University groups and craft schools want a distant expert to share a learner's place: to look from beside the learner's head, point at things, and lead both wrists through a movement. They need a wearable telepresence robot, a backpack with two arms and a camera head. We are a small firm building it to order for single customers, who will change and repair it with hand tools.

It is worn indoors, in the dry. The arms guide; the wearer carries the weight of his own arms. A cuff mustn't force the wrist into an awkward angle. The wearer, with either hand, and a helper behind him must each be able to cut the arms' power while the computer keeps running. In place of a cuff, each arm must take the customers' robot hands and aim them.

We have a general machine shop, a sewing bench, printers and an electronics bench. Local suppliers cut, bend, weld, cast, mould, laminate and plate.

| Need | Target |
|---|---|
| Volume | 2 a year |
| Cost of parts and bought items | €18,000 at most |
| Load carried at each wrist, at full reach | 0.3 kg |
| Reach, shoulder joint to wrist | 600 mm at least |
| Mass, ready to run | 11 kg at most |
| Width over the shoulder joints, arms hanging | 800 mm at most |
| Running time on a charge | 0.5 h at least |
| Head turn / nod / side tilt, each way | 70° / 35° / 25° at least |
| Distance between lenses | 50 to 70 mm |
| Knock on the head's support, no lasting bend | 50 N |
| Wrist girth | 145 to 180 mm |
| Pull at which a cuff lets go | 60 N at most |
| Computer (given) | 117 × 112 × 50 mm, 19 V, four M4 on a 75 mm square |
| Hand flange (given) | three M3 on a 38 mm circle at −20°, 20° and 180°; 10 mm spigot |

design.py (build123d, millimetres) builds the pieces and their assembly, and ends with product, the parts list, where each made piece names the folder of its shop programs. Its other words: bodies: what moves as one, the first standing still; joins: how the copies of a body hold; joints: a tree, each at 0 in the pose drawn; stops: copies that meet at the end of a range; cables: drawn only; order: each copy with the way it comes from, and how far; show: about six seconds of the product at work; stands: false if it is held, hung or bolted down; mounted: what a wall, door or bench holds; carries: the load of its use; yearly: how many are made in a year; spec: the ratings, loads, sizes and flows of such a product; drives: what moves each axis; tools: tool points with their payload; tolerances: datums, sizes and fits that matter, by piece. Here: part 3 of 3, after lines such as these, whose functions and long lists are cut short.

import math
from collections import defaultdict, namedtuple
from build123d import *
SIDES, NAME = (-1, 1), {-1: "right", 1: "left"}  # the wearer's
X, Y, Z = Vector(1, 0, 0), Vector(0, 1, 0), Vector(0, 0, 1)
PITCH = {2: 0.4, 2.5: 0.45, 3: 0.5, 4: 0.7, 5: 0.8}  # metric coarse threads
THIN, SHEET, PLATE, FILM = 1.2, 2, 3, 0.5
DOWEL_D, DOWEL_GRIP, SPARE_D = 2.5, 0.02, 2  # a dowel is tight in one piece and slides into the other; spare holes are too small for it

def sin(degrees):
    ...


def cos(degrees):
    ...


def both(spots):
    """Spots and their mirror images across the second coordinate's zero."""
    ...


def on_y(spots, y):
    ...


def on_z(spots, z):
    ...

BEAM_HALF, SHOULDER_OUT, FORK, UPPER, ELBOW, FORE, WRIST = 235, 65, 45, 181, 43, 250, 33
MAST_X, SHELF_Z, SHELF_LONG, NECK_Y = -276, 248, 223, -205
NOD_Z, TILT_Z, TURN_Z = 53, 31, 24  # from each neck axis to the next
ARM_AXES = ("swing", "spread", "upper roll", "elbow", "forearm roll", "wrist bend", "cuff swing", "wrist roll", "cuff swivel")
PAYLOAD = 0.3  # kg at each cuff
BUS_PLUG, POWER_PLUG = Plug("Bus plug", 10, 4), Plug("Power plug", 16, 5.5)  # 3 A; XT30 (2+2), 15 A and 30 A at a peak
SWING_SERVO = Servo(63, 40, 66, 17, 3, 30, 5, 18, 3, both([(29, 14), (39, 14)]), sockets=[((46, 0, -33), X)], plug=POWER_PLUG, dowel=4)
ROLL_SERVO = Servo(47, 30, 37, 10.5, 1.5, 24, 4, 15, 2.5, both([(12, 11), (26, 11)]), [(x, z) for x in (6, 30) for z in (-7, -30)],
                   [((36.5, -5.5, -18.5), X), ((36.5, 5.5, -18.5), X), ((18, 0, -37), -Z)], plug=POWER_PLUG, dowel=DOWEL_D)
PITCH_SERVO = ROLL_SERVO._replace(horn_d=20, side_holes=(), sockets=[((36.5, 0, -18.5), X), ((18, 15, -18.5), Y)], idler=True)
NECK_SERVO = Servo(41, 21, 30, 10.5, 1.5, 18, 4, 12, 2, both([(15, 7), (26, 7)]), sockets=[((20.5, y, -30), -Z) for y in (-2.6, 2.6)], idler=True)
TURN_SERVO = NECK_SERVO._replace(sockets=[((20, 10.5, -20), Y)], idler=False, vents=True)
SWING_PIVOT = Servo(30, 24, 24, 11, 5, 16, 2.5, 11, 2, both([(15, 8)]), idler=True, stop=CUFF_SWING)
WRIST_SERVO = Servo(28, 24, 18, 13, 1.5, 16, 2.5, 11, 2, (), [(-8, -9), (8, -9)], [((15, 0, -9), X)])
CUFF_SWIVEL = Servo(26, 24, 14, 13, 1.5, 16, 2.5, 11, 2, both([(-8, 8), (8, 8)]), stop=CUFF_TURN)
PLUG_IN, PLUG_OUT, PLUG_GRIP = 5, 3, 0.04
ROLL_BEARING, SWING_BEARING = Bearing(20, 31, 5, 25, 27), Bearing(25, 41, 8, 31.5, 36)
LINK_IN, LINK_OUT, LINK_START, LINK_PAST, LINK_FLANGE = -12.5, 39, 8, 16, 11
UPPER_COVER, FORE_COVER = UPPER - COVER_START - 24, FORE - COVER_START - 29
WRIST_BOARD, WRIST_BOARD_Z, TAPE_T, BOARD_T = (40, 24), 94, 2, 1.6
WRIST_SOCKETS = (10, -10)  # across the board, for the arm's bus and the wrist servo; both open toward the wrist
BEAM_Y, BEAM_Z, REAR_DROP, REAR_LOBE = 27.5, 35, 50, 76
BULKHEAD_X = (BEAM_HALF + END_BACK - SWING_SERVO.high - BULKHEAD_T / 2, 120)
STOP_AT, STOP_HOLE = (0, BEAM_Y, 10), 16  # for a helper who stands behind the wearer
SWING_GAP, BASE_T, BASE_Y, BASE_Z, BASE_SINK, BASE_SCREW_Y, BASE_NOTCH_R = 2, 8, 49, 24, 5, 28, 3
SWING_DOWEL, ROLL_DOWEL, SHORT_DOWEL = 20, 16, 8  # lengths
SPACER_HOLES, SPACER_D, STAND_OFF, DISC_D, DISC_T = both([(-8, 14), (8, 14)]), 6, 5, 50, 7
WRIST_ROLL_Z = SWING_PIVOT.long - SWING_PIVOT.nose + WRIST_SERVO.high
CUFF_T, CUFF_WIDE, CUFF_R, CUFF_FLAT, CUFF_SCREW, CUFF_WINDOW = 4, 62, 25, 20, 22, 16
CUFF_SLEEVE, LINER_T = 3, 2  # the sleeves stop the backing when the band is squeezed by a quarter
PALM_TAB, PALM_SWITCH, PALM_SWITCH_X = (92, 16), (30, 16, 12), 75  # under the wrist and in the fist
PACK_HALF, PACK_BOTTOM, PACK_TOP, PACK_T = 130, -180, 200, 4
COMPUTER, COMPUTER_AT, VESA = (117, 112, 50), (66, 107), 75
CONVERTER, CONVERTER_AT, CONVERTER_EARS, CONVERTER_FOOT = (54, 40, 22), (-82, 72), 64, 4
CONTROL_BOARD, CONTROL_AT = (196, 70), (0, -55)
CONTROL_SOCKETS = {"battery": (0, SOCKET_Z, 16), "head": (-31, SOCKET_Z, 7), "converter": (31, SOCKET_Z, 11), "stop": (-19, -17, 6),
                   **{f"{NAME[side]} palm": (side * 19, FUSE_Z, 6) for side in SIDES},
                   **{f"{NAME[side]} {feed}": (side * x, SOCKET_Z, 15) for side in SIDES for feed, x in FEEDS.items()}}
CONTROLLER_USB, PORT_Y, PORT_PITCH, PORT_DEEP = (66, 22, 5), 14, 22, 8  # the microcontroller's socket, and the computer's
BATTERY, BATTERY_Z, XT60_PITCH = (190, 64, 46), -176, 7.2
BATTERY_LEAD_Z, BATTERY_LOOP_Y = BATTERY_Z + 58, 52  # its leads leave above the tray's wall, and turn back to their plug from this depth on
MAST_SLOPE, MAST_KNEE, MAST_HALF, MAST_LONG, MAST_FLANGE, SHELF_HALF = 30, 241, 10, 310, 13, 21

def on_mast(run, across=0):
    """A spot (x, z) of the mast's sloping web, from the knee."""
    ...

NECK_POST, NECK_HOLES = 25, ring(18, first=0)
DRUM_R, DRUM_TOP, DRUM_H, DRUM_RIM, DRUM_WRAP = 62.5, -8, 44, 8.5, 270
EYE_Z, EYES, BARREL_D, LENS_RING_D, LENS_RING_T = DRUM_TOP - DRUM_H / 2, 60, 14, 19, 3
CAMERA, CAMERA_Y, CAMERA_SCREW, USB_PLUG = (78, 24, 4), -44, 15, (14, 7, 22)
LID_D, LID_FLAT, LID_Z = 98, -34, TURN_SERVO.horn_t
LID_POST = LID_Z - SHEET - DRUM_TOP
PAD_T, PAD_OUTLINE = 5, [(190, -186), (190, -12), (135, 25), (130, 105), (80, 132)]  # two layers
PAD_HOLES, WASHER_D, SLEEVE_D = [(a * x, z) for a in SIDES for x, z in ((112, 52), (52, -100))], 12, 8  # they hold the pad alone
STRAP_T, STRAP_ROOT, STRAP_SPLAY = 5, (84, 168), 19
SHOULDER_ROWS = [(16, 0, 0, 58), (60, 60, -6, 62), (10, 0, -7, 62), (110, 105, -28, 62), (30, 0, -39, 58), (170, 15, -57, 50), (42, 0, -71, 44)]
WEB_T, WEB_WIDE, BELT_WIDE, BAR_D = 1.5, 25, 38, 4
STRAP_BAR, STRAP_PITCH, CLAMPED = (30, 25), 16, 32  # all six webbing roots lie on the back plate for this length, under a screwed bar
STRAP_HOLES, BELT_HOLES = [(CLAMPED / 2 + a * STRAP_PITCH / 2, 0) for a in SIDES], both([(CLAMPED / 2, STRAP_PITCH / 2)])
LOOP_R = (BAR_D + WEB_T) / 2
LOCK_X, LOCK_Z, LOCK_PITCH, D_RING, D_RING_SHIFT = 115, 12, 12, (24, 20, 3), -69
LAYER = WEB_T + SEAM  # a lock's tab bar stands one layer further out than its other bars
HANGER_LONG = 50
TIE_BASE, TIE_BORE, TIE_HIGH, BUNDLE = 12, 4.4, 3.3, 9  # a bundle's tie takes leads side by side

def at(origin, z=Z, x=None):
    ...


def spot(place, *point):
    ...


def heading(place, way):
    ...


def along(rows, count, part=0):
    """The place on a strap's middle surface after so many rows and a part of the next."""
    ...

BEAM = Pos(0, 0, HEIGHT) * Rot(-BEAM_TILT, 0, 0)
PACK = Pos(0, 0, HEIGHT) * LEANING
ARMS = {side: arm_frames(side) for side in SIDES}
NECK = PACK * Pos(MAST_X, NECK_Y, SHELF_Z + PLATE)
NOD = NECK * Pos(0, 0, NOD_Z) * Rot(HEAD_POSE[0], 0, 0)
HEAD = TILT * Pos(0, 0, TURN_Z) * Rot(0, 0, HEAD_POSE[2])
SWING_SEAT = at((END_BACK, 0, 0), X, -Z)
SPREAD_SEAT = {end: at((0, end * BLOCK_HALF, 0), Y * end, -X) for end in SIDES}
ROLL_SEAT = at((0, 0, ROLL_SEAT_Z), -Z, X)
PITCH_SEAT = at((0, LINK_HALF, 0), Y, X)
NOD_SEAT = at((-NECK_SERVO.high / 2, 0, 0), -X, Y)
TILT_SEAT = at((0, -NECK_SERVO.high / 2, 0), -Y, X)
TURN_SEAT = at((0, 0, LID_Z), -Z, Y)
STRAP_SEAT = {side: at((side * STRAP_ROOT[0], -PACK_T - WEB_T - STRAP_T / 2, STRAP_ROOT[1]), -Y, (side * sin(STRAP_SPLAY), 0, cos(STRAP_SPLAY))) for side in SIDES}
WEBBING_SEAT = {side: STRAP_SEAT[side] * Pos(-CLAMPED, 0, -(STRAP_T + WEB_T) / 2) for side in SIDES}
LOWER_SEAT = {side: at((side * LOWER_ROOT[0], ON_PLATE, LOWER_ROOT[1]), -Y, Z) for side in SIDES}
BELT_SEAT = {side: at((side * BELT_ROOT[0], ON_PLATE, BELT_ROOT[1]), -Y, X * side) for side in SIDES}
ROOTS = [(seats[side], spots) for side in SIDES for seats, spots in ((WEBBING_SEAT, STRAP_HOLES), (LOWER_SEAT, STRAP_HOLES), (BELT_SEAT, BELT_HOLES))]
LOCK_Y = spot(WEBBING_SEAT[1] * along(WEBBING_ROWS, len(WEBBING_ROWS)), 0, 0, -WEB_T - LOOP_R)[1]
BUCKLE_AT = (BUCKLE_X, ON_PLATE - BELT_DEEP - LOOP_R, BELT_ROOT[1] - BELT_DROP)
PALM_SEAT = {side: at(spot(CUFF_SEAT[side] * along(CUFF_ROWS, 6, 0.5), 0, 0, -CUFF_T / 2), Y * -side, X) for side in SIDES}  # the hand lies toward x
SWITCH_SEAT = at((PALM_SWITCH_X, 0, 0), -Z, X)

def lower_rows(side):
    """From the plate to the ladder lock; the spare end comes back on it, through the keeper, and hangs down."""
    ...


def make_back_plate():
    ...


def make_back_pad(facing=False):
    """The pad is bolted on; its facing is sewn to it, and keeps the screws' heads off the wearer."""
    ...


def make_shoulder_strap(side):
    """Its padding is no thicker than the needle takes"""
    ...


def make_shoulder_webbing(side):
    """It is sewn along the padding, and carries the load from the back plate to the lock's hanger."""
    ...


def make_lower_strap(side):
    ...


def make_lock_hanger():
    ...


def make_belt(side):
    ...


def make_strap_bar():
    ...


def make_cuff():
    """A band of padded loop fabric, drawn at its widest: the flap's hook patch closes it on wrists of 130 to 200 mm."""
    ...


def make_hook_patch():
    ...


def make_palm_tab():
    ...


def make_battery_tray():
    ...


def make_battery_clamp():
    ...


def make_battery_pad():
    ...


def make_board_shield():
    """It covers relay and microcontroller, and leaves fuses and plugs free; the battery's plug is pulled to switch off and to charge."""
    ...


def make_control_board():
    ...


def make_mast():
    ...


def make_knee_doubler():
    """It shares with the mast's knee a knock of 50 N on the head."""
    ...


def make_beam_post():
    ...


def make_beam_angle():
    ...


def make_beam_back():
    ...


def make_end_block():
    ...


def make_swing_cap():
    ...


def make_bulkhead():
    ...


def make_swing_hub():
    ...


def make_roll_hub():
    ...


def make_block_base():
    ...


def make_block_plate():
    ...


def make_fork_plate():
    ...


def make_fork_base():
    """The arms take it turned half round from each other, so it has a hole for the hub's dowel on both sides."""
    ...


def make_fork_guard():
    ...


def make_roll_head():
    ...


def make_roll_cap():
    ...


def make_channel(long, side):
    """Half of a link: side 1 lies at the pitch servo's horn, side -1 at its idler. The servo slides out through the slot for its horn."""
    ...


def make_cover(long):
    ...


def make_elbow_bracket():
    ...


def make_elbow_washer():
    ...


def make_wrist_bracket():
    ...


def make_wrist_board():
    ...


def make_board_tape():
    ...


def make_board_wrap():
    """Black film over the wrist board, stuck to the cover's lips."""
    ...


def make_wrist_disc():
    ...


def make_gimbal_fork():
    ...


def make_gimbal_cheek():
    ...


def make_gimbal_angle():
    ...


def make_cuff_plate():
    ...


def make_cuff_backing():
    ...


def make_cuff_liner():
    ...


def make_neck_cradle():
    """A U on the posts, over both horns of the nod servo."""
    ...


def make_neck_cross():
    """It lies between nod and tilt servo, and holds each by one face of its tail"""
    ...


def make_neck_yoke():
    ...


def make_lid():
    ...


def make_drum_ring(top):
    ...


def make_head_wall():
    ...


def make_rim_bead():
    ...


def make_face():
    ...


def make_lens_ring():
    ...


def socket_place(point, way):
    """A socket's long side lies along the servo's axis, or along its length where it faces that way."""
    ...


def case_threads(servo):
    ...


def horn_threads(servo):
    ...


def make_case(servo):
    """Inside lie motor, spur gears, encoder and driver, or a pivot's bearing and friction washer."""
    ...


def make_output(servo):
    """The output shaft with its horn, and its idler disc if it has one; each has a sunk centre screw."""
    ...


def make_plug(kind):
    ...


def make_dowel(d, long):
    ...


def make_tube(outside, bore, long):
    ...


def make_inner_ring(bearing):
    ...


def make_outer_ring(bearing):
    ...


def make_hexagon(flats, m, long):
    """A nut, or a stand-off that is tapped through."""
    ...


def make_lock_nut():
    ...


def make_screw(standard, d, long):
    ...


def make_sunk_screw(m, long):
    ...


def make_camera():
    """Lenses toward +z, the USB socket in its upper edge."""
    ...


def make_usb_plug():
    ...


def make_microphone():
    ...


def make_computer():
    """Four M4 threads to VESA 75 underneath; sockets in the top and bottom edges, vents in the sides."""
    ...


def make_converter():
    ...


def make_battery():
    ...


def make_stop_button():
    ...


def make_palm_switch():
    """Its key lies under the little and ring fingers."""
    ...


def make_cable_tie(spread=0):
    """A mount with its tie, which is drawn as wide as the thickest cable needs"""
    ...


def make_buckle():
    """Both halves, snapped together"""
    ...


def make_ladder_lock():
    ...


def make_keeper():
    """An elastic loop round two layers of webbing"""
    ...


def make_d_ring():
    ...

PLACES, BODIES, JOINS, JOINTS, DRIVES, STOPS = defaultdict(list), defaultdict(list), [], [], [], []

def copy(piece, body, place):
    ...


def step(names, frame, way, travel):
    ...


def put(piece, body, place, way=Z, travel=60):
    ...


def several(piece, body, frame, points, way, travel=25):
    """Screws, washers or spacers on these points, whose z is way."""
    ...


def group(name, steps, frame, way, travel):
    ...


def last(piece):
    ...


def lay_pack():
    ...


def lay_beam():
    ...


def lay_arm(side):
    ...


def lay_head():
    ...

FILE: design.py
def lay_harness():
    """The pad is bolted on first; the straps are sewn and threaded, and their roots clamped to the back plate."""
    steps = [*group("pad", [{"put": [copy("Back pad", "frame", PACK)]}, put("Pad facing", "frame", PACK, -Y)], PACK, -Y, 40),
             several("Sleeve", "frame", PACK, on_y(PAD_HOLES, -PACK_T), -Y),
             several("Washer", "frame", PACK, on_y(PAD_HOLES, -PACK_T - PAD_T), -Y),
             several("Screw M4x10", "frame", PACK, on_y(PAD_HOLES, -PACK_T - PAD_T - 1), -Y)]
    JOINS.append(["Pad facing-1", "Back pad-1", "sew"])
    buckle = copy("Buckle", "frame", PACK * at(BUCKLE_AT, -Y, X))
    for side in SIDES:
        webbing = copy(f"Shoulder webbing {NAME[side]}", "frame", PACK * WEBBING_SEAT[side])
        padding = copy(f"Shoulder strap {NAME[side]}", "frame", PACK * STRAP_SEAT[side])
        hanger = copy("Lock hanger", "frame", PACK * at((side * LOCK_X, LOCK_Y + LOOP_R, LOCK_Z + 2 * LOCK_PITCH + HANGER_LONG), -Y, -Z))
        lock = copy("Ladder lock", "frame", PACK * at((side * LOCK_X, LOCK_Y, LOCK_Z), -Y, Z))
        lower = copy(f"Lower strap {NAME[side]}", "frame", PACK * LOWER_SEAT[side])
        keeper = copy("Strap keeper", "frame", PACK * LOWER_SEAT[side] * along(lower_rows(side), 2, 0.8) * Pos(0, 0, LAYER / 2))
        belt = copy(f"Belt {NAME[side]}", "frame", PACK * BELT_SEAT[side])
        steps += [*group(NAME[side] + " strap", [
            {"put": [webbing]}, step([padding], PACK, -Z, 20),
            put("D-ring", "frame", PACK * STRAP_SEAT[side] * along(SHOULDER_ROWS, 5, 0.2) * Pos(0, side * D_RING_SHIFT, -STRAP_T / 2) * Rot(180, 0, 0)),
            step([lock], PACK, -Y, 20), {"put": [hanger], "in_place": "threaded"}], PACK, -Y, 40),
            step([keeper], PACK, X * side, 40), {"put": [lower], "in_place": "threaded"}]
        steps += [step([buckle], PACK, -Y, 20)] * (side < 0) + [{"put": [belt], "in_place": "threaded"}]
        JOINS.append([last("D-ring"), padding, "sew"])
        JOINS.extend([[padding, webbing, "sew"], [hanger, webbing, "sew"], [hanger, lock, "sew"], [keeper, lower, "sew"]])
    JOINS.append(["Belt right-1", buckle, "sew"])  # the left belt and the lower straps are only threaded: their load pinches them under the tab bars
    for place, spots in ROOTS:
        steps += [put("Strap bar", "frame", PACK * place * at((CLAMPED / 2, 0, WEB_T / 2), Z, X if spots is STRAP_HOLES else Y), Z, 20),
                  several("Screw M4x8", "frame", PACK * place, on_z(spots, WEB_T / 2 + PLATE), Z)]
    return steps


ORDER = [*lay_pack(), *lay_beam(), *lay_arm(-1), *lay_arm(1), *lay_head(), *lay_harness()]

# ======== Cables
# Battery rail: 11.1 V from the pack (40 A fuse), by two leads of 4 square mm, to the control board's XT60 socket. It feeds
#   - the converter through a 7.5 A fuse: 19 V, 2.4 A for the computer, whose USB gives 5 V, 0.5 A to the camera and its two microphones;
#   - through a further 0.5 A fuse, a 5 V regulator for the microcontroller and the three RS-485 transceivers, and the stop chain.
# Stop chain: 11.1 V, 0.1 A through three latching break contacts in series, each on a lead of two cores: the button on the beam's back,
#   and a switch in each of the wearer's palms. It feeds the relay's coil and the gate drive of the soft-start transistors.
# Servo rail: 11.1 V behind those transistors and the 40 A relay. An open chain turns off both, and leaves the computer running. At each start
#   the controller tries each of the two alone, then closes the relay without current, and the transistors raise the rail in 14 ms.
#   It sets the servos' current limits so that all draw 35 A at most, and each swing servo gives 8 N m at most. Seven fused leads carry supply and RS-485, one serial port to each bus:
#   - to each arm three of 1.3 square mm, each with a 15 A fuse and XT30 (2+2) plugs: the swing servo (6.5 A rated, 7 A at its limit of 8 N m);
#     both spread servos and the upper roll; elbow, forearm roll, wrist bend and wrist board (each of these two 6.5 A rated, 17 A at its peak);
#   - the head's chain, 0.34 square mm, 3 A fuse: nod, tilt, turn.
# Wrist rail: 5 V, 2 A from the wrist board's converter, behind a 1.5 A fuse at the board's 10 A inlet, to the wrist roll servo.
# Each servo holds its own driver and encoder. None has a brake: without power the arms sink against their gears' friction.
FEED_D, STOP_LEAD_D = 4.2, 2
BASE_TIE, BLOCK_TIE, NOSE_TIE, ELBOW_TIE, TAIL_TIE = 43, (25, 33), 46, (29, 2.5), (-2.5, 48)  # places of the ties beside the arms' joints
CABLES, TIES = [], []


def via(body, frame, *points):
    return [(body, Vector(spot(frame, *point)), None) for point in points]


def tied(body, frame, point, up, way, piece, comes=Z, across=(0,)):
    """A station for each cable in a tie whose mount is stuck to the piece at this point."""
    place, tie = frame * at(point, up, way), "Cable tie" if len(across) == 1 else "Bundle tie"
    TIES.append(put(tie, body, place, comes, 30))
    JOINS.append([last(tie), piece, "glue"])
    return [end_at(body, place, (0, y, TIE_HIGH), X) for y in across]


def end_at(body, frame, point, way):
    """A cable's end; way points out of the socket."""
    return body, Vector(spot(frame, *point)), Vector(heading(frame, way))


def plug_end(body, place, servo, k):
    return end_at(body, place * socket_place(*servo.sockets[k]), (0, 0, PLUG_OUT), Z)


def board_end(x, z, high, way=Y):
    return end_at("frame", PACK, (CONTROL_AT[0] + x, STAND_OFF + BOARD_T + high, CONTROL_AT[1] + z), way)


def port_end(edge, k):
    return end_at("frame", PACK, (COMPUTER_AT[0] + k * PORT_PITCH, STAND_OFF + PORT_Y, COMPUTER_AT[1] + edge * (COMPUTER[1] / 2 - PORT_DEEP)), Z * edge)


def cable(d, first, between, final):
    """A cable leaves each end in an arc, runs straight through its ties, and elsewhere as the circle through each point and its neighbours does."""
    stations = [first, *between, final]
    ways = [(b - a) / (b - a).length ** 2 + (c - b) / (c - b).length ** 2 for (_, a, _), (_, b, _), (_, c, _) in zip(stations, stations[1:], stations[2:])]
    ways = [first[2], *ways, -final[2]]
    for end, beside in ((0, 1), (-1, -2)) if len(between) > 1 else ():
        chord = (stations[beside][1] - stations[end][1]).normalized()
        ways[beside] = chord * 2 * chord.dot(ways[end]) - ways[end]
    ways[1:-1] = [held or way for (_, _, held), way in zip(between, ways[1:-1])]
    CABLES.append({"d": d, "finish": "black rubber", "through": [[body, tuple(point), tuple(way.normalized())] for (body, point, _), way in zip(stations, ways)]})


def wire_pack():
    def run(*points):
        return via("frame", PACK, *points)

    (x, z, high), under_converter = CONTROL_SOCKETS["battery"], CONVERTER_AT[1] - CONVERTER[1] / 2
    # The battery's leads lie in a half loop, which leaves room to pull their plug and to turn it out to the charger's
    r = (CONTROL_AT[1] + z - BATTERY_LEAD_Z) / 2
    for pole in (x - XT60_PITCH / 2, x + XT60_PITCH / 2):
        loop = [end_at("frame", PACK, (pole, BATTERY_LOOP_Y + r * sin(turn), BATTERY_LEAD_Z + r * (1 - cos(turn))), Y * cos(turn) + Z * sin(turn)) for turn in (0, 90, 180)]
        cable(4.5, end_at("frame", PACK, (pole, BATTERY[2], BATTERY_LEAD_Z), Y), loop, board_end(pole, z, high))
    inlet, outlet = (end_at("frame", PACK, (CONVERTER_AT[0] + a * 11, 9, under_converter), -Z) for a in SIDES)
    cable(3, board_end(*CONTROL_SOCKETS["converter"]), run((36, 31, -70), (40, 26, -52), (33, 23, -24), (0, 14, -5), (-50, 10, 4), (-85, 9, 26)), inlet)
    cable(3, outlet, run((-58, 10, 31), (-20, 11, 20), (20, 16, 16), (39, 19, 32)), port_end(-1, -1))
    cable(3, board_end(*CONTROLLER_USB, X), run((81, 13, -24), (80, 16, 0), (68, 19, 32)), port_end(-1, 0))
    cable(STOP_LEAD_D, board_end(*CONTROL_SOCKETS["stop"]), run((-17, 30, -68), (-8, 44, -48)) + via("frame", BEAM, (0, -14, -20), (0, -15, 2)), end_at("frame", BEAM * at(STOP_AT, Y), (0, 0, -30), -Z))

def wire_arm(side):
    a = ARMS[side]
    swing, spread, upper, elbow, fore, wrist, gimbal, angle, cuff = (f"{NAME[side]} {axis}" for axis in ARM_AXES)
    front, rear = (a.block * Pos(SHOULDER_OUT, 0, 0) * SPREAD_SEAT[end] for end in (-side, side))
    up, down, k = heading(a.block, Z), heading(a.block, -Z), SIDES.index(side) + 1

    def back(body, frame, *points):
        """Points whose y is given for the left arm, and mirrored for the right."""
        return via(body, frame, *[(x, side * y, z) for x, y, z in points])

    def aim(body, frame, point, way):
        """A point of a service loop, and the lead's way there; y is given for the left arm, and mirrored for the right."""
        return [end_at(body, frame, *[(x, side * y, z) for x, y, z in (point, way)])]

    def socket(place, body, servo, toward):
        return max((plug_end(body, place, servo, k) for k in (0, 1)), key=lambda end: end[1].dot(Vector(toward)))

    def behind(*points):
        return via("frame", PACK, *[(side * x, y, z) for x, y, z in points])

    def from_board(name):
        return board_end(*CONTROL_SOCKETS[f"{NAME[side]} {name}"])

    def bent(end, way):
        """From a spread servo's plug in a quarter circle, which just fits before the block's base."""
        _, mouth, out = end
        r, way = 3.1 * FEED_D, Vector(heading(a.block, way))
        return [(swing, mouth + out * r * sin(turn) + way * r * (1 - cos(turn)), out * cos(turn) + way * sin(turn)) for turn in (45, 90)]

    def inward(stations):
        return [(body, point, -way) for body, point, way in stations[::-1]]

    # Between its ties and plugs a lead lies free in service loops: one for the swing, one for spread and upper roll, one for elbow and forearm roll
    (rear_link, feed), (front_link, onward) = ([socket(place, swing, ROLL_SERVO, way) for way in (up, down)] for place in (rear, front))
    two, three = [side * y for y in (2, -2)], [-side * y for y in (4.4, 0, -3.4)]
    under_beam = tied("frame", BEAM, (side * BULKHEAD_X[1], 0, -BEAM_Z), -Z, X * side, f"Bulkhead-{2 * k}", Z, three)
    (_, lower_plug, _), _ = ROLL_SERVO.sockets[0]
    base_front, base_rear = (tied(swing, a.block, (SWING_GAP + BASE_T, side * end * BASE_TIE, lower_plug), X, Y * -side, f"Block base-{k}", X * -end) for end in SIDES)
    block_front, block_rear = (tied(swing, a.block, (BLOCK_TIE[0], side * end * BLOCK_TIE[1], -ROLL_SERVO.wide / 2 - PLATE), -Z, Y * -side, f"Block plate-{2 * k - 1}", Z, two)
                               for end in SIDES)
    on_nose = tied(upper, a.upper, (-ROLL_SERVO.nose, 0, NOSE_TIE), -X, Z, f"Roll servo case-{4 * k - 1}", Z, three)
    over_elbow = tied(upper, a.upper, (ELBOW_TIE[0], side * ELBOW_TIE[1], UPPER - PITCH_SERVO.wide / 2), -Z, X, f"Pitch servo case-{2 * k - 1}", X)
    on_tail = tied(fore, a.fore, (ROLL_SERVO.long - ROLL_SERVO.nose, *TAIL_TIE), X, Z, f"Roll servo case-{4 * k}")
    on_cover = tied(fore, a.fore, (LINK_OUT + FILM, WRIST_SOCKETS[1], FORE - 90), X, Z, f"Forearm cover-{2 * k - 1}")
    cable(FEED_D, from_board("swing"), behind((102, 44, -84), (135, 50, -95), (168, 54, -97), (183, 55, -77)), plug_end("frame", a.end * SWING_SEAT, SWING_SERVO, 0))
    cable(FEED_D, from_board("shoulder"), behind((76, 48, -70), (98, 62, -40)) + under_beam[:1]
          + aim("frame", a.end, (-82, 88, -92), (5, 5, -1)) + base_rear + inward(bent(feed, Y * side)), feed)
    cable(FEED_D, rear_link, bent(rear_link, Y * -side) + inward(bent(front_link, Y * side)), front_link)
    # The leads arch over the fork's front, and enter the link at its roll servo's nose, close to the roll axis
    cable(FEED_D, onward, bent(onward, Y * -side) + base_front + aim(swing, a.block, (54, -70, -6), (3, -1, -2)) + aim(spread, a.fork, (6, -93, -43), (-3, 0, -7))
          + aim(upper, a.upper, (-15, -5, 38), (2, 1, 9)) + on_nose[:1] + back(upper, a.upper, (-11, -5, 61), (-1, -4, 69), (13, -1, 66)), plug_end(upper, a.upper * ROLL_SEAT, ROLL_SERVO, 2))
    pitch = {body: frame * Pos(0, 0, long) * PITCH_SEAT for body, frame, long in ((upper, a.upper, UPPER), (fore, a.fore, FORE))}
    cable(FEED_D, from_board("elbow"), behind((58, 48, -69), (94, 58, -39)) + under_beam[1:2] + aim("frame", a.end, (-78, 45, -122), (4, 6, -1)) + block_rear[:1] + block_front[:1]
          + aim(swing, a.block, (55, -65, -12), (8, -3, 1)) + aim(spread, a.fork, (14, -94, -45), (-1, 0, -5)) + aim(upper, a.upper, (-15, 0, 40), (2, 0, 5)) + on_nose[1:2]
          + aim(upper, a.upper, (-10, 0, 62), (3, 0, 4)) + back(upper, a.upper, (6, 2, 90)), plug_end(upper, pitch[upper], PITCH_SERVO, 1))
    cable(FEED_D, plug_end(fore, a.fore * ROLL_SEAT, ROLL_SERVO, 2), [], plug_end(fore, pitch[fore], PITCH_SERVO, 1))
    loop = {-1: aim(upper, a.upper, (78, -28, 208), (-1, -1, 2)) + aim(fore, a.fore, (58, -11, 23), (-1, 1, 2)),
            1: aim(upper, a.upper, (90, 21, 211), (-2, 2, 9)) + aim(fore, a.fore, (59, 1, 22), (-3, 1, 6))}[side]
    cable(FEED_D, plug_end(upper, pitch[upper], PITCH_SERVO, 0), loop, plug_end(fore, a.fore * ROLL_SEAT, ROLL_SERVO, 0))

    over, mouth = LINK_OUT + FILM + TAPE_T + BOARD_T, WRIST_BOARD_Z + WRIST_BOARD[1] / 2
    cable(FEED_D, plug_end(fore, pitch[fore], PITCH_SERVO, 0), via(fore, a.fore, (57, 2, 235), (52, 6, 209), (44, 10, 165)), end_at(fore, a.fore, (over + 4.5, WRIST_SOCKETS[0], mouth), Z))
    # The wrist's leads pass beside the bend axis, so that they keep their slack over the whole range
    cable(3, end_at(fore, a.fore, (over + 2.5, WRIST_SOCKETS[1], mouth), Z), on_cover
          + via(fore, a.fore, (47, -14, 190), (36, -27, 216), (6, -33, 242)) + via(wrist, a.wrist, (-6, -36, 22), (10, -33, 48))
          + via(gimbal, a.gimbal, (36, -16, 2), (35, -3, 21)), plug_end(gimbal, a.gimbal * Pos(0, 0, WRIST_ROLL_Z), WRIST_SERVO, 0))

    # The palm switch's lead follows the elbow's feed, runs inside both links, and crosses the wrist roll on its axis
    loop = {-1: aim(upper, a.upper, (86, -33, 206), (-3, -2, 7)) + aim(fore, a.fore, (57, -6, 29), (-9, 4, 7)) + back(fore, a.fore, (40, 2, 44)),
            1: aim(upper, a.upper, (98, 17, 211), (-1, 2, 7)) + aim(fore, a.fore, (60, -3, 22), (-4, 0, 5)) + back(fore, a.fore, (42, -3, 40))}[side]
    cable(STOP_LEAD_D, from_board("palm"), behind((30, 34, -60), (88, 52, -38)) + under_beam[2:] + aim("frame", a.end, (-69, 43, -120), (5, 7, -3)) + block_rear[1:] + block_front[1:]
          + aim(swing, a.block, (42, -56, -11), (5, -3, 3)) + aim(spread, a.fork, (26, -52, -7), (6, 3, -2)) + aim(spread, a.fork, (45, -36, -15), (2, 3, -2))
          + aim(upper, a.upper, (-15, 14, 32), (0, -2, 1)) + on_nose[2:] + back(upper, a.upper, (-9, 6, 70), (-6, 6, 90), (5, 6, 152)) + over_elbow
          + loop + on_tail + via(fore, a.fore, (36, -1, 66), (28, 4, 110), (28, 2, 212), (41, -6, 227), (38, -24, 233), (8, -30, 247))
          + via(wrist, a.wrist, (-2, -32, 22), (8, -29, 50)) + via(gimbal, a.gimbal, (20, -20, 21), (12, -11, 46))
          + aim(angle, a.angle, (-7, 0, 14), (-6, -1, 2)) + aim(cuff, a.cuff, (22, -46, -5), (-2, 0, 5)),
          end_at(cuff, a.cuff * PALM_SEAT[side] * SWITCH_SEAT, (-PALM_SWITCH[0] / 2, 0, 4), -X))


def wire_head():
    nod_case, tilt_case = NOD * NOD_SEAT, NOD * Pos(0, 0, TILT_Z) * TILT_SEAT

    def up_the_mast(across):
        """In the mast's channel, over the knee, and flat along the shelf, under the sweep of the drum's rim."""
        x, shelf, slope = MAST_X + across, SHELF_Z + PLATE, Vector(-cos(MAST_SLOPE), 0, sin(MAST_SLOPE))
        return (via("frame", PACK, *on_y([on_mast(225, across)], 17), *on_y([on_mast(195, across)], 12)) + tied("frame", PACK, *on_y([on_mast(150 + 2 * across, across)], PLATE), Y, slope, "Mast-1")
                + via("frame", PACK, *on_y([on_mast(run, across) for run in (85, 22)], 12), (x + 2, 15, MAST_KNEE + 4), (x, -4, shelf + 14), (x, -48, shelf + 10))
                + tied("frame", PACK, (x, NECK_Y + 115 + 2 * across, shelf), Z, -Y, "Mast-1") + tied("frame", PACK, (MAST_X + 2 * across, NECK_Y + 52, shelf), Z, -Y, "Mast-1"))

    cable(2.5, board_end(*CONTROL_SOCKETS["head"]), via("frame", PACK, (-35, 27, -72), (-40, 27, -55), (-36, 24, -20), (-14, 25, 45), (-30, 22, 86)) + up_the_mast(4)
          + via("frame", NECK, (8, 33, 9), (8, 28, 27)) + via("nod", NOD, (10, 37, -16), (21, 39, -6), (27, 29, -3)), plug_end("nod", nod_case, NECK_SERVO, 1))
    cable(2.5, plug_end("nod", nod_case, NECK_SERVO, 0), via("nod", NOD, (29, 27, 7), (26, 32, 21)), plug_end("nod", tilt_case, NECK_SERVO, 0))
    # The turn servo's lead and the camera's each lie in a service loop inside the drum, for tilt and turn
    cable(2.5, plug_end("nod", tilt_case, NECK_SERVO, 1), [end_at("nod", NOD, (0, 48, -3), (-8, -1, 2)), end_at("turn", HEAD, (-3, 29, -2), (7, 0, 4))]
          + tied("turn", HEAD, (17, 32, LID_Z - SHEET), -Z, (3, -1, 0), "Lid-1") + via("turn", HEAD, (27, 23, 2), (23, 18, 20)), plug_end("turn", HEAD * TURN_SEAT, TURN_SERVO, 0))
    cable(3.5, port_end(1, -1), via("frame", PACK, (28, 20, 182), (-5, 22, 165), (-28, 30, 125), (-52, 24, 108)) + up_the_mast(-4) + via("frame", NECK, (-7, 34, 11), (-8, 27, 28))
          + via("nod", NOD, (-10, 35, -16)) + [end_at("nod", NOD, (-32, 36, 0), (-5, -5, 2)), end_at("turn", HEAD, (-33, -37, -26), (7, 2, 6)), end_at("turn", HEAD, (-28, 4, -20), (-4, 5, -1))]
          + via("turn", HEAD, (-49, 13, -9), (-50, 9, 8), (-43, 2, 27), (-23, -22, 46), (-3, -40, 32)),
          end_at("turn", HEAD, (0, CAMERA_Y + CAMERA[2] / 2, EYE_Z + CAMERA[1] / 2 + USB_PLUG[2] + 7), Z))
    for side, lead in both([(side, 1) for side in SIDES]):
        z = EYE_Z + lead
        cable(1.2, end_at("turn", HEAD, (side * (DRUM_R - 6), 0, z), X * -side), via("turn", HEAD, (side * 49, -8, z + 2), (side * 42, -25, z + 7)),
              end_at("turn", HEAD, (side * 35, CAMERA_Y + CAMERA[2], z + 8), Y))


wire_pack()
wire_arm(-1)
wire_arm(1)
wire_head()
ORDER += TIES


def beat(seconds, right, left, head):
    names = [f"{NAME[side]} {axis}" for side in SIDES for axis in ARM_AXES] + ["nod", "tilt", "turn"]
    return {"move": dict(zip(names, (*right, *left, *head))), "seconds": seconds}


# The arms guide: the wearer carries his own arms' weight.
SHOW = [beat(1.0, (14, 8, 10, 6, 10, 20, -10, 15, -20), (4, 0, -6, -14, -10, -8, 6, 0, 10), (0, 10, -55)),
        beat(0.6, (2, 10, 18, -10, 15, 0, 0, 5, 0), (20, 6, -10, 0, -20, 20, -10, -15, -20), (2, 0, -20)),
        beat(0.8, (14, 6, 6, 4, 5, 20, -10, 15, -20), (4, 2, 4, -14, -5, -8, 6, 0, 10), (-6, -12, 35)),
        beat(1.4, (28, 22, 40, -40, 60, 45, -20, 40, -40), (56, 18, -8, -70, -60, 15, 0, -40, 30), (-45, 0, -18)),
        beat(0.8, (20, 30, 55, -10, 40, 25, -10, 20, -20), (40, 26, -25, -30, -40, 0, 0, -20, 15), (-25, 12, -60)),
        beat(1.4, (0,) * 9, (0,) * 9, (0, 0, 0))]

SCREWS = {**{f"Screw M{d}x{long}": ("ISO7380", d, long) for d, lengths in ((2.5, (3, 6, 8, 10, 12)), (3, (8, 10, 12, 14)), (4, (6, 8, 10, 16)), (5, (12, 14))) for long in lengths},
          "Bright screw M3x8": ("ISO7380", 3, 8),
          **{f"Cap screw M{d}x{long}": ("ISO4762", d, long) for d, long in ((2.5, 20), (3, 16), (3, 20))},
          **{f"Pan screw M2x{long}": ("ISO7045", 2, long) for long in (4, 5, 6, 8)},
          **{f"Tapping screw {long}": ("TAPPING", 2.2, long) for long in (6.5, 9.5)}}
SUNK_SCREWS = {f"Sunk screw M{m}x{long}": (m, long) for m, long in ((2, 6), (2, 8), (3, 8))}
DOWELS = {f"Dowel {d}x{long}": (d, long) for d, long in ((DOWEL_D, SHORT_DOWEL), (DOWEL_D, ROLL_DOWEL), (SWING_SERVO.dowel, SWING_DOWEL))}


def copies(piece, shape=None):
    shape = shape or (make_dowel(*DOWELS[piece]) if piece in DOWELS else make_sunk_screw(*SUNK_SCREWS[piece]) if piece in SUNK_SCREWS else make_screw(*SCREWS[piece]))
    return [place * shape for place in PLACES[piece]]


if __name__ == "__main__":
    assembly = Compound(children=[
        *copies("Back plate", make_back_plate()),  # Back plate
        *copies("Back pad", make_back_pad()),  # Back pad
        *copies("Pad facing", make_back_pad(True)),  # Pad facing
        *copies("Shoulder strap right", make_shoulder_strap(-1)),  # Shoulder strap right
        *copies("Shoulder strap left", make_shoulder_strap(1)),  # Shoulder strap left
        *copies("Shoulder webbing right", make_shoulder_webbing(-1)),  # Shoulder webbing right
        *copies("Shoulder webbing left", make_shoulder_webbing(1)),  # Shoulder webbing left
        *copies("Lower strap right", make_lower_strap(-1)),  # Lower strap right
        *copies("Lower strap left", make_lower_strap(1)),  # Lower strap left
        *copies("Lock hanger", make_lock_hanger()),  # Lock hanger
        *copies("Belt right", make_belt(-1)),  # Belt right
        *copies("Belt left", make_belt(1)),  # Belt left
        *copies("Strap bar", make_strap_bar()),  # Strap bar
        *copies("Strap keeper", make_keeper()),  # Strap keeper
        *copies("Buckle", make_buckle()),  # Buckle
        *copies("Ladder lock", make_ladder_lock()),  # Ladder lock
        *copies("D-ring", make_d_ring()),  # D-ring
        *copies("Battery tray", make_battery_tray()),  # Battery tray
        *copies("Battery clamp", make_battery_clamp()),  # Battery clamp
        *copies("Battery pad", make_battery_pad()),  # Battery pad
        *copies("Battery", make_battery()),  # Battery
        *copies("Board shield", make_board_shield()),  # Board shield
        *copies("Control board", make_control_board()),  # Control board
        *copies("Computer", make_computer()),  # Computer
        *copies("Converter", make_converter()),  # Converter
        *copies("Stop button", make_stop_button()),  # Stop button
        *copies("Button nut", make_hexagon(19, STOP_HOLE, 4)),  # Button nut
        *copies("Mast", make_mast()),  # Mast
        *copies("Knee doubler", make_knee_doubler()),  # Knee doubler
        *copies("Beam post", make_beam_post()),  # Beam post
        *copies("Beam angle", make_beam_angle()),  # Beam angle
        *copies("Beam back", make_beam_back()),  # Beam back
        *copies("End block", make_end_block()),  # End block
        *copies("Swing cap", make_swing_cap()),  # Swing cap
        *copies("Bulkhead", make_bulkhead()),  # Bulkhead
        *copies("Swing hub", make_swing_hub()),  # Swing hub
        *copies("Block base", make_block_base()),  # Block base
        *copies("Block plate", make_block_plate()),  # Block plate
        *copies("Fork plate", make_fork_plate()),  # Fork plate
        *copies("Fork base", make_fork_base()),  # Fork base
        *copies("Fork guard", make_fork_guard()),  # Fork guard
        *copies("Roll head", make_roll_head()),  # Roll head
        *copies("Roll cap", make_roll_cap()),  # Roll cap
        *copies("Roll hub", make_roll_hub()),  # Roll hub
        *copies("Upper horn channel", make_channel(UPPER, 1)),  # Upper horn channel
        *copies("Upper idler channel", make_channel(UPPER, -1)),  # Upper idler channel
        *copies("Upper cover", make_cover(UPPER_COVER)),  # Upper cover
        *copies("Forearm horn channel", make_channel(FORE, 1)),  # Forearm horn channel
        *copies("Forearm idler channel", make_channel(FORE, -1)),  # Forearm idler channel
        *copies("Forearm cover", make_cover(FORE_COVER)),  # Forearm cover
        *copies("Elbow bracket", make_elbow_bracket()),  # Elbow bracket
        *copies("Elbow washer", make_elbow_washer()),  # Elbow washer
        *copies("Wrist bracket", make_wrist_bracket()),  # Wrist bracket
        *copies("Board tape", make_board_tape()),  # Board tape
        *copies("Wrist board", make_wrist_board()),  # Wrist board
        *copies("Board wrap", make_board_wrap()),  # Board wrap
        *copies("Wrist disc", make_wrist_disc()),  # Wrist disc
        *copies("Gimbal fork", make_gimbal_fork()),  # Gimbal fork
        *copies("Gimbal cheek", make_gimbal_cheek()),  # Gimbal cheek
        *copies("Gimbal angle", make_gimbal_angle()),  # Gimbal angle
        *copies("Cuff plate", make_cuff_plate()),  # Cuff plate
        *copies("Cuff backing", make_cuff_backing()),  # Cuff backing
        *copies("Cuff liner", make_cuff_liner()),  # Cuff liner
        *copies("Cuff", make_cuff()),  # Cuff
        *copies("Hook patch", make_hook_patch()),  # Hook patch
        *copies("Palm tab", make_palm_tab()),  # Palm tab
        *copies("Palm switch", make_palm_switch()),  # Palm switch
        *copies("Neck cradle", make_neck_cradle()),  # Neck cradle
        *copies("Neck cross", make_neck_cross()),  # Neck cross
        *copies("Neck yoke", make_neck_yoke()),  # Neck yoke
        *copies("Lid", make_lid()),  # Lid
        *copies("Top ring", make_drum_ring(True)),  # Top ring
        *copies("Bottom ring", make_drum_ring(False)),  # Bottom ring
        *copies("Head wall", make_head_wall()),  # Head wall
        *copies("Rim bead", make_rim_bead()),  # Rim bead
        *copies("Face", make_face()),  # Face
        *copies("Lens ring", make_lens_ring()),  # Lens ring
        *copies("Camera", make_camera()),  # Camera
        *copies("USB plug", make_usb_plug()),  # USB plug
        *copies("Microphone", make_microphone()),  # Microphone
        *copies("Swing servo case", make_case(SWING_SERVO)),  # Swing servo case
        *copies("Swing servo output", make_output(SWING_SERVO)),  # Swing servo output
        *copies("Roll servo case", make_case(ROLL_SERVO)),  # Roll servo case
        *copies("Roll servo output", make_output(ROLL_SERVO)),  # Roll servo output
        *copies("Pitch servo case", make_case(PITCH_SERVO)),  # Pitch servo case
        *copies("Pitch servo output", make_output(PITCH_SERVO)),  # Pitch servo output
        *copies("Neck servo case", make_case(NECK_SERVO)),  # Neck servo case
        *copies("Neck servo output", make_output(NECK_SERVO)),  # Neck servo output
        *copies("Turn servo case", make_case(TURN_SERVO)),  # Turn servo case
        *copies("Turn servo output", make_output(TURN_SERVO)),  # Turn servo output
        *copies("Wrist servo case", make_case(WRIST_SERVO)),  # Wrist servo case
        *copies("Wrist servo output", make_output(WRIST_SERVO)),  # Wrist servo output
        *copies("Swing pivot case", make_case(SWING_PIVOT)),  # Swing pivot case
        *copies("Swing pivot output", make_output(SWING_PIVOT)),  # Swing pivot output
        *copies("Cuff swivel case", make_case(CUFF_SWIVEL)),  # Cuff swivel case
        *copies("Cuff swivel output", make_output(CUFF_SWIVEL)),  # Cuff swivel output
        *copies("Bus plug", make_plug(BUS_PLUG)),  # Bus plug
        *copies("Power plug", make_plug(POWER_PLUG)),  # Power plug
        *copies("Cable tie", make_cable_tie()),  # Cable tie
        *copies("Bundle tie", make_cable_tie(BUNDLE)),  # Bundle tie
        *copies("Swing bearing inner", make_inner_ring(SWING_BEARING)),  # Swing bearing inner
        *copies("Swing bearing outer", make_outer_ring(SWING_BEARING)),  # Swing bearing outer
        *copies("Roll bearing inner", make_inner_ring(ROLL_BEARING)),  # Roll bearing inner
        *copies("Roll bearing outer", make_outer_ring(ROLL_BEARING)),  # Roll bearing outer
        *copies("Neck post", make_hexagon(5.5, 3, NECK_POST)),  # Neck post
        *copies("Pillar", make_hexagon(4.5, 2.5, DRUM_H - 2 * SHEET)),  # Pillar
        *copies("Lock nut", make_lock_nut()),  # Lock nut
        *copies("Lid post", make_hexagon(4.5, 2.5, LID_POST)),  # Lid post
        *copies("Spacer", make_tube(SPACER_D, 3.2, STAND_OFF)),  # Spacer
        *copies("Cuff sleeve", make_tube(SPACER_D, 3.2, CUFF_SLEEVE)),  # Cuff sleeve
        *copies("Sleeve", make_tube(SLEEVE_D, 4.3, PAD_T)),  # Sleeve
        *copies("Washer", make_tube(WASHER_D, 4.3, 1)),  # Washer
        *copies("Screw M2.5x3"),  # Screw M2.5x3
        *copies("Screw M2.5x6"),  # Screw M2.5x6
        *copies("Screw M2.5x8"),  # Screw M2.5x8
        *copies("Screw M2.5x10"),  # Screw M2.5x10
        *copies("Screw M2.5x12"),  # Screw M2.5x12
        *copies("Screw M3x8"),  # Screw M3x8
        *copies("Screw M3x10"),  # Screw M3x10
        *copies("Screw M3x12"),  # Screw M3x12
        *copies("Screw M3x14"),  # Screw M3x14
        *copies("Screw M4x6"),  # Screw M4x6
        *copies("Screw M4x8"),  # Screw M4x8
        *copies("Screw M4x10"),  # Screw M4x10
        *copies("Screw M4x16"),  # Screw M4x16
        *copies("Screw M5x12"),  # Screw M5x12
        *copies("Screw M5x14"),  # Screw M5x14
        *copies("Bright screw M3x8"),  # Bright screw M3x8
        *copies("Cap screw M2.5x20"),  # Cap screw M2.5x20
        *copies("Cap screw M3x16"),  # Cap screw M3x16
        *copies("Cap screw M3x20"),  # Cap screw M3x20
        *copies("Pan screw M2x4"),  # Pan screw M2x4
        *copies("Pan screw M2x5"),  # Pan screw M2x5
        *copies("Pan screw M2x6"),  # Pan screw M2x6
        *copies("Pan screw M2x8"),  # Pan screw M2x8
        *copies("Tapping screw 6.5"),  # Tapping screw 6.5
        *copies("Tapping screw 9.5"),  # Tapping screw 9.5
        *copies("Sunk screw M2x6"),  # Sunk screw M2x6
        *copies("Sunk screw M2x8"),  # Sunk screw M2x8
        *copies("Sunk screw M3x8"),  # Sunk screw M3x8
        *copies("Dowel 2.5x8"),  # Dowel 2.5x8
        *copies("Dowel 2.5x16"),  # Dowel 2.5x16
        *copies("Dowel 4x20"),  # Dowel 4x20
    ])


def made(folder, material, finish, **more):
    return {"folder": folder, "material": material, "finish": finish, **more}


def threads(tapped):
    return [{"male": False, "d": m, "pitch": PITCH[m], "from": tuple(point), "to": tuple(Vector(point) - way * depth)} for m, point, way, depth in tapped]


def bought(name, finish, material, grams, **more):
    return {"bought": name, "finish": finish, "material": material, "grams": grams, **more}


METAL_CASE, PLASTIC_CASE = ("black anodised", "aluminium 6061-T6"), ("black plastic", "PA6-GF30")


def bought_unit(kind, servo, name, grams, case=PLASTIC_CASE):
    return {kind + " case": bought(name, *case, 0.9 * grams, threads=threads(case_threads(servo))),
            kind + " output": bought(name, "aluminium", "aluminium 6061-T6", 0.1 * grams, threads=threads(horn_threads(servo)))}


def stand_off(m, long, grams):
    return bought(f"hexagon stand-off M{m} x {long}, female both ends", "nickel", "brass C360", grams, threads=threads([(m, (0, 0, long), Z, long)]))


def by_folder(names, material, finish, **more):
    return {name: made(name.lower().replace(" ", "_"), material, finish, **more) for name in names}


product = {
    "name": "Backpack telepresence robot with two arms and a stereo head",
    "yearly": 2,
    "pieces": {
        **by_folder(["Back plate", "Battery tray", "Battery clamp", "Board shield", "Mast", "Knee doubler", "Beam angle", "Beam back", "Block plate", "Fork plate", "Fork guard",
                     "Upper horn channel", "Upper idler channel", "Forearm horn channel", "Forearm idler channel", "Elbow bracket", "Elbow washer", "Wrist bracket",
                     "Neck cradle", "Neck cross", "Neck yoke", "Lid", "Top ring", "Bottom ring", "Swing cap", "Strap bar"], "aluminium 5052-H32", "aluminium"),
        **by_folder(["Gimbal fork", "Gimbal cheek", "Gimbal angle", "Cuff plate", "Cuff backing"], "aluminium 5052-H32", "black anodised"),
        **by_folder(["Beam post", "End block", "Bulkhead", "Swing hub", "Block base", "Fork base", "Roll head", "Roll cap", "Roll hub", "Lens ring"], "aluminium 6061-T6", "aluminium"),
        **by_folder(["Upper cover", "Forearm cover", "Board wrap"], "PET", "black plastic"),
        **by_folder(["Head wall"], "PET", "black plastic", flexible=True),
        **by_folder(["Back pad", "Pad facing", "Shoulder strap right", "Shoulder strap left", "Shoulder webbing right", "Shoulder webbing left", "Lower strap right", "Lower strap left",
                     "Lock hanger", "Belt right", "Belt left", "Cuff", "Hook patch", "Palm tab"], "fabric", "black fabric"),
        **by_folder(["Board tape", "Battery pad", "Cuff liner", "Rim bead"], "foam", "black foam"),
        **by_folder(["Wrist disc"], "acetal (POM)", "#f0e08c plastic"),
        **by_folder(["Face"], "ABS", "black plastic"),
        **by_folder(["Control board"], "FR4", "green plastic"),
        **by_folder(["Wrist board"], "FR4", "black plastic"),
        **bought_unit("Swing servo", SWING_SERVO, "bus servo 12 V, 15 N m, 600:1, brushless, 12-bit encoder, RS-485", 320, METAL_CASE),
        **bought_unit("Roll servo", ROLL_SERVO, "bus servo 12 V, 7.6 N m, 362:1, brushless, 12-bit encoder, RS-485, one horn", 105, METAL_CASE),

        **bought_unit("Pitch servo", PITCH_SERVO, "bus servo 12 V, 7.6 N m, 362:1, brushless, 12-bit encoder, RS-485, horn and idler", 110, METAL_CASE),
        **bought_unit("Neck servo", NECK_SERVO, "bus servo 12 V, 1.4 N m, 256:1, magnetic encoder, RS-485, horn and idler", 45),
        **bought_unit("Turn servo", TURN_SERVO, "bus servo 12 V, 1.4 N m, 256:1, magnetic encoder, RS-485, one horn", 42),
        **bought_unit("Wrist servo", WRIST_SERVO, "micro bus servo 5 V, 1.1 N m, 288:1, magnetic encoder, steel gears with slip clutch, output on two ball bearings", 30, METAL_CASE),
        # The two free axes of each cuff let it follow the wrist; the swing pivot holds 13 N at the cuff, four times the payload
        **bought_unit("Swing pivot", SWING_PIVOT, "torque hinge 1 N m, 60 degrees between stops", 18),
        **bought_unit("Cuff swivel", CUFF_SWIVEL, "torque hinge 0.05 N m, 240 degrees between stops", 12),
        **{f"{kind} bearing {part}": bought(f"crossed roller bearing {number}, {size.bore} x {size.outside} x {size.wide}", "steel", "bearing steel 100Cr6", share * grams)
           for kind, number, size, grams in (("Swing", "CRBH258", SWING_BEARING, 50), ("Roll", "CRBT205", ROLL_BEARING, 15)) for part, share in (("inner", 0.4), ("outer", 0.6))},
        **{name: {"bought": f"ISO10642 M{m}x{long}", "finish": "blackened steel"} for name, (m, long) in SUNK_SCREWS.items()},
        **{name: {"bought": f"ISO2338 {d}x{long}", "finish": "steel"} for name, (d, long) in DOWELS.items()},
        **{name: {"bought": f"{standard} {'' if standard == 'TAPPING' else 'M'}{d}x{long}", "finish": "steel" if name.startswith(("Pan", "Bright")) else "blackened steel"} for name, (standard, d, long) in SCREWS.items()},
        "Lock nut": {"bought": "ISO7040 M5"},
        "Washer": bought("large washer ISO 7093 M4", "blackened steel", "mild steel S235", 0.8),
        "Sleeve": bought("spacer 8 x 4.3 x 5", "aluminium", "aluminium 6061-T6", 0.5),
        "Spacer": bought("spacer 6 x 3.2 x 5", "nickel", "brass C360", 0.9),
        "Cuff sleeve": bought("spacer 6 x 3.2 x 3", "nickel", "brass C360", 0.5),
        "Lid post": stand_off(2.5, LID_POST, 1.1),
        "Neck post": stand_off(3, NECK_POST, 4),
        "Pillar": stand_off(2.5, DRUM_H - 2 * SHEET, 4.5),
        "Bus plug": bought("the servo's keyed, latching bus plug, crimped and booted on its lead", "white plastic", "PA6", 0.4),
        "Power plug": bought("keyed, latching plug XT30 (2+2), 15 A, soldered and booted on its lead", "black plastic", "PA6", 1.5),
        "Bundle tie": bought("adhesive mount 12 x 12 with a 2.5 mm cable tie, long", "black plastic", "PA6", 0.4),
        "Cable tie": bought("adhesive mount 12 x 12 with a 2.5 mm cable tie", "black plastic", "PA6", 0.3),
        "Camera": bought("stereo camera module, 60 mm base, two microphone inputs, USB 3, 5 V 2 W", "black plastic", "ABS", 35),
        "USB plug": bought("USB 3 micro-B plug, moulded on its lead", "black plastic", "PVC", 5),
        "Microphone": bought("electret microphone capsule in a rubber sleeve", "black rubber", "rubber", 1),
        "Computer": bought("mini computer 19 V 45 W with fan, wireless link and brass thread inserts", "dark grey plastic", "PC-ABS", 620,
                           threads=threads([(4, (x, y, 0), -Z, 8) for x, y in both([(-VESA / 2, VESA / 2), (VESA / 2, VESA / 2)])])),
        "Converter": bought("DC converter 12 V to 19 V, 75 W, potted", "aluminium", "aluminium A380", 90),
        "Battery": bought("lithium-ion battery pack 11.1 V 130 Wh with protection board, thermistor and 40 A fuse", "black plastic", "ABS", 1000),
        "Stop button": bought("latching emergency stop switch, 16 mm, break contact 24 V 3 A", "red plastic", "PA6", 22,
                              threads=[{"male": True, "d": STOP_HOLE, "pitch": 1, "from": (0, 0, 0), "to": (0, 0, -12)}]),
        "Palm switch": bought("latching push switch in a sealed case, break contact 24 V 1 A, with its lead", "black plastic", "PA6", 6),
        "Strap keeper": bought("elastic keeper loop for 25 mm webbing", "black rubber", "rubber", 1),
        "Button nut": bought("panel nut M16 x 1", "black plastic", "PA6", 1, threads=[{"male": False, "d": STOP_HOLE, "pitch": 1, "from": (0, 0, 4), "to": (0, 0, 0)}]),
        "Buckle": bought("side-release buckle for 38 mm webbing", "black plastic", "acetal (POM)", 22),
        "D-ring": bought("ring for a 20 mm chest strap", "black plastic", "acetal (POM)", 1.5),
        "Ladder lock": bought("ladder lock for 25 mm webbing", "black plastic", "acetal (POM)", 5),
    },
    "bodies": BODIES,
    "joins": JOINS,
    "joints": JOINTS,
    "tolerances": {"together": [["Fork plate", "Fork base"]]},  # each fork is screwed up on its horns, reamed for its dowels and marked as a set
    "stops": STOPS,
    "drives": DRIVES,
    "tools": [{"on": f"Cuff plate-{k}", "at": spot(ARMS[side].cuff, 0, 0, CUFF_SWIVEL.horn_t + SHEET + CUFF_R + 6), "payload_kg": PAYLOAD} for k, side in enumerate(SIDES, 1)],
    "cables": CABLES,
    "order": ORDER,
    "show": SHOW,
    "stands": False,
    "mounted": ["Pad facing-1"],  # worn: the pad lies on the wearer's back, and straps and belt carry the weight
    "carries": [{"on": [f"Cuff plate-{k}"], "newtons": 9.81 * PAYLOAD} for k in (1, 2)],
    "spec": {"grams": 9500, "volts": 11.1, "watts": 200, "run_hours": 0.5, "mates": [["Back plate-1", "VESA 75"]],
             "loads": [{"on": "Neck cradle-1", "newtons": 50}]},  # a knock on the head
}
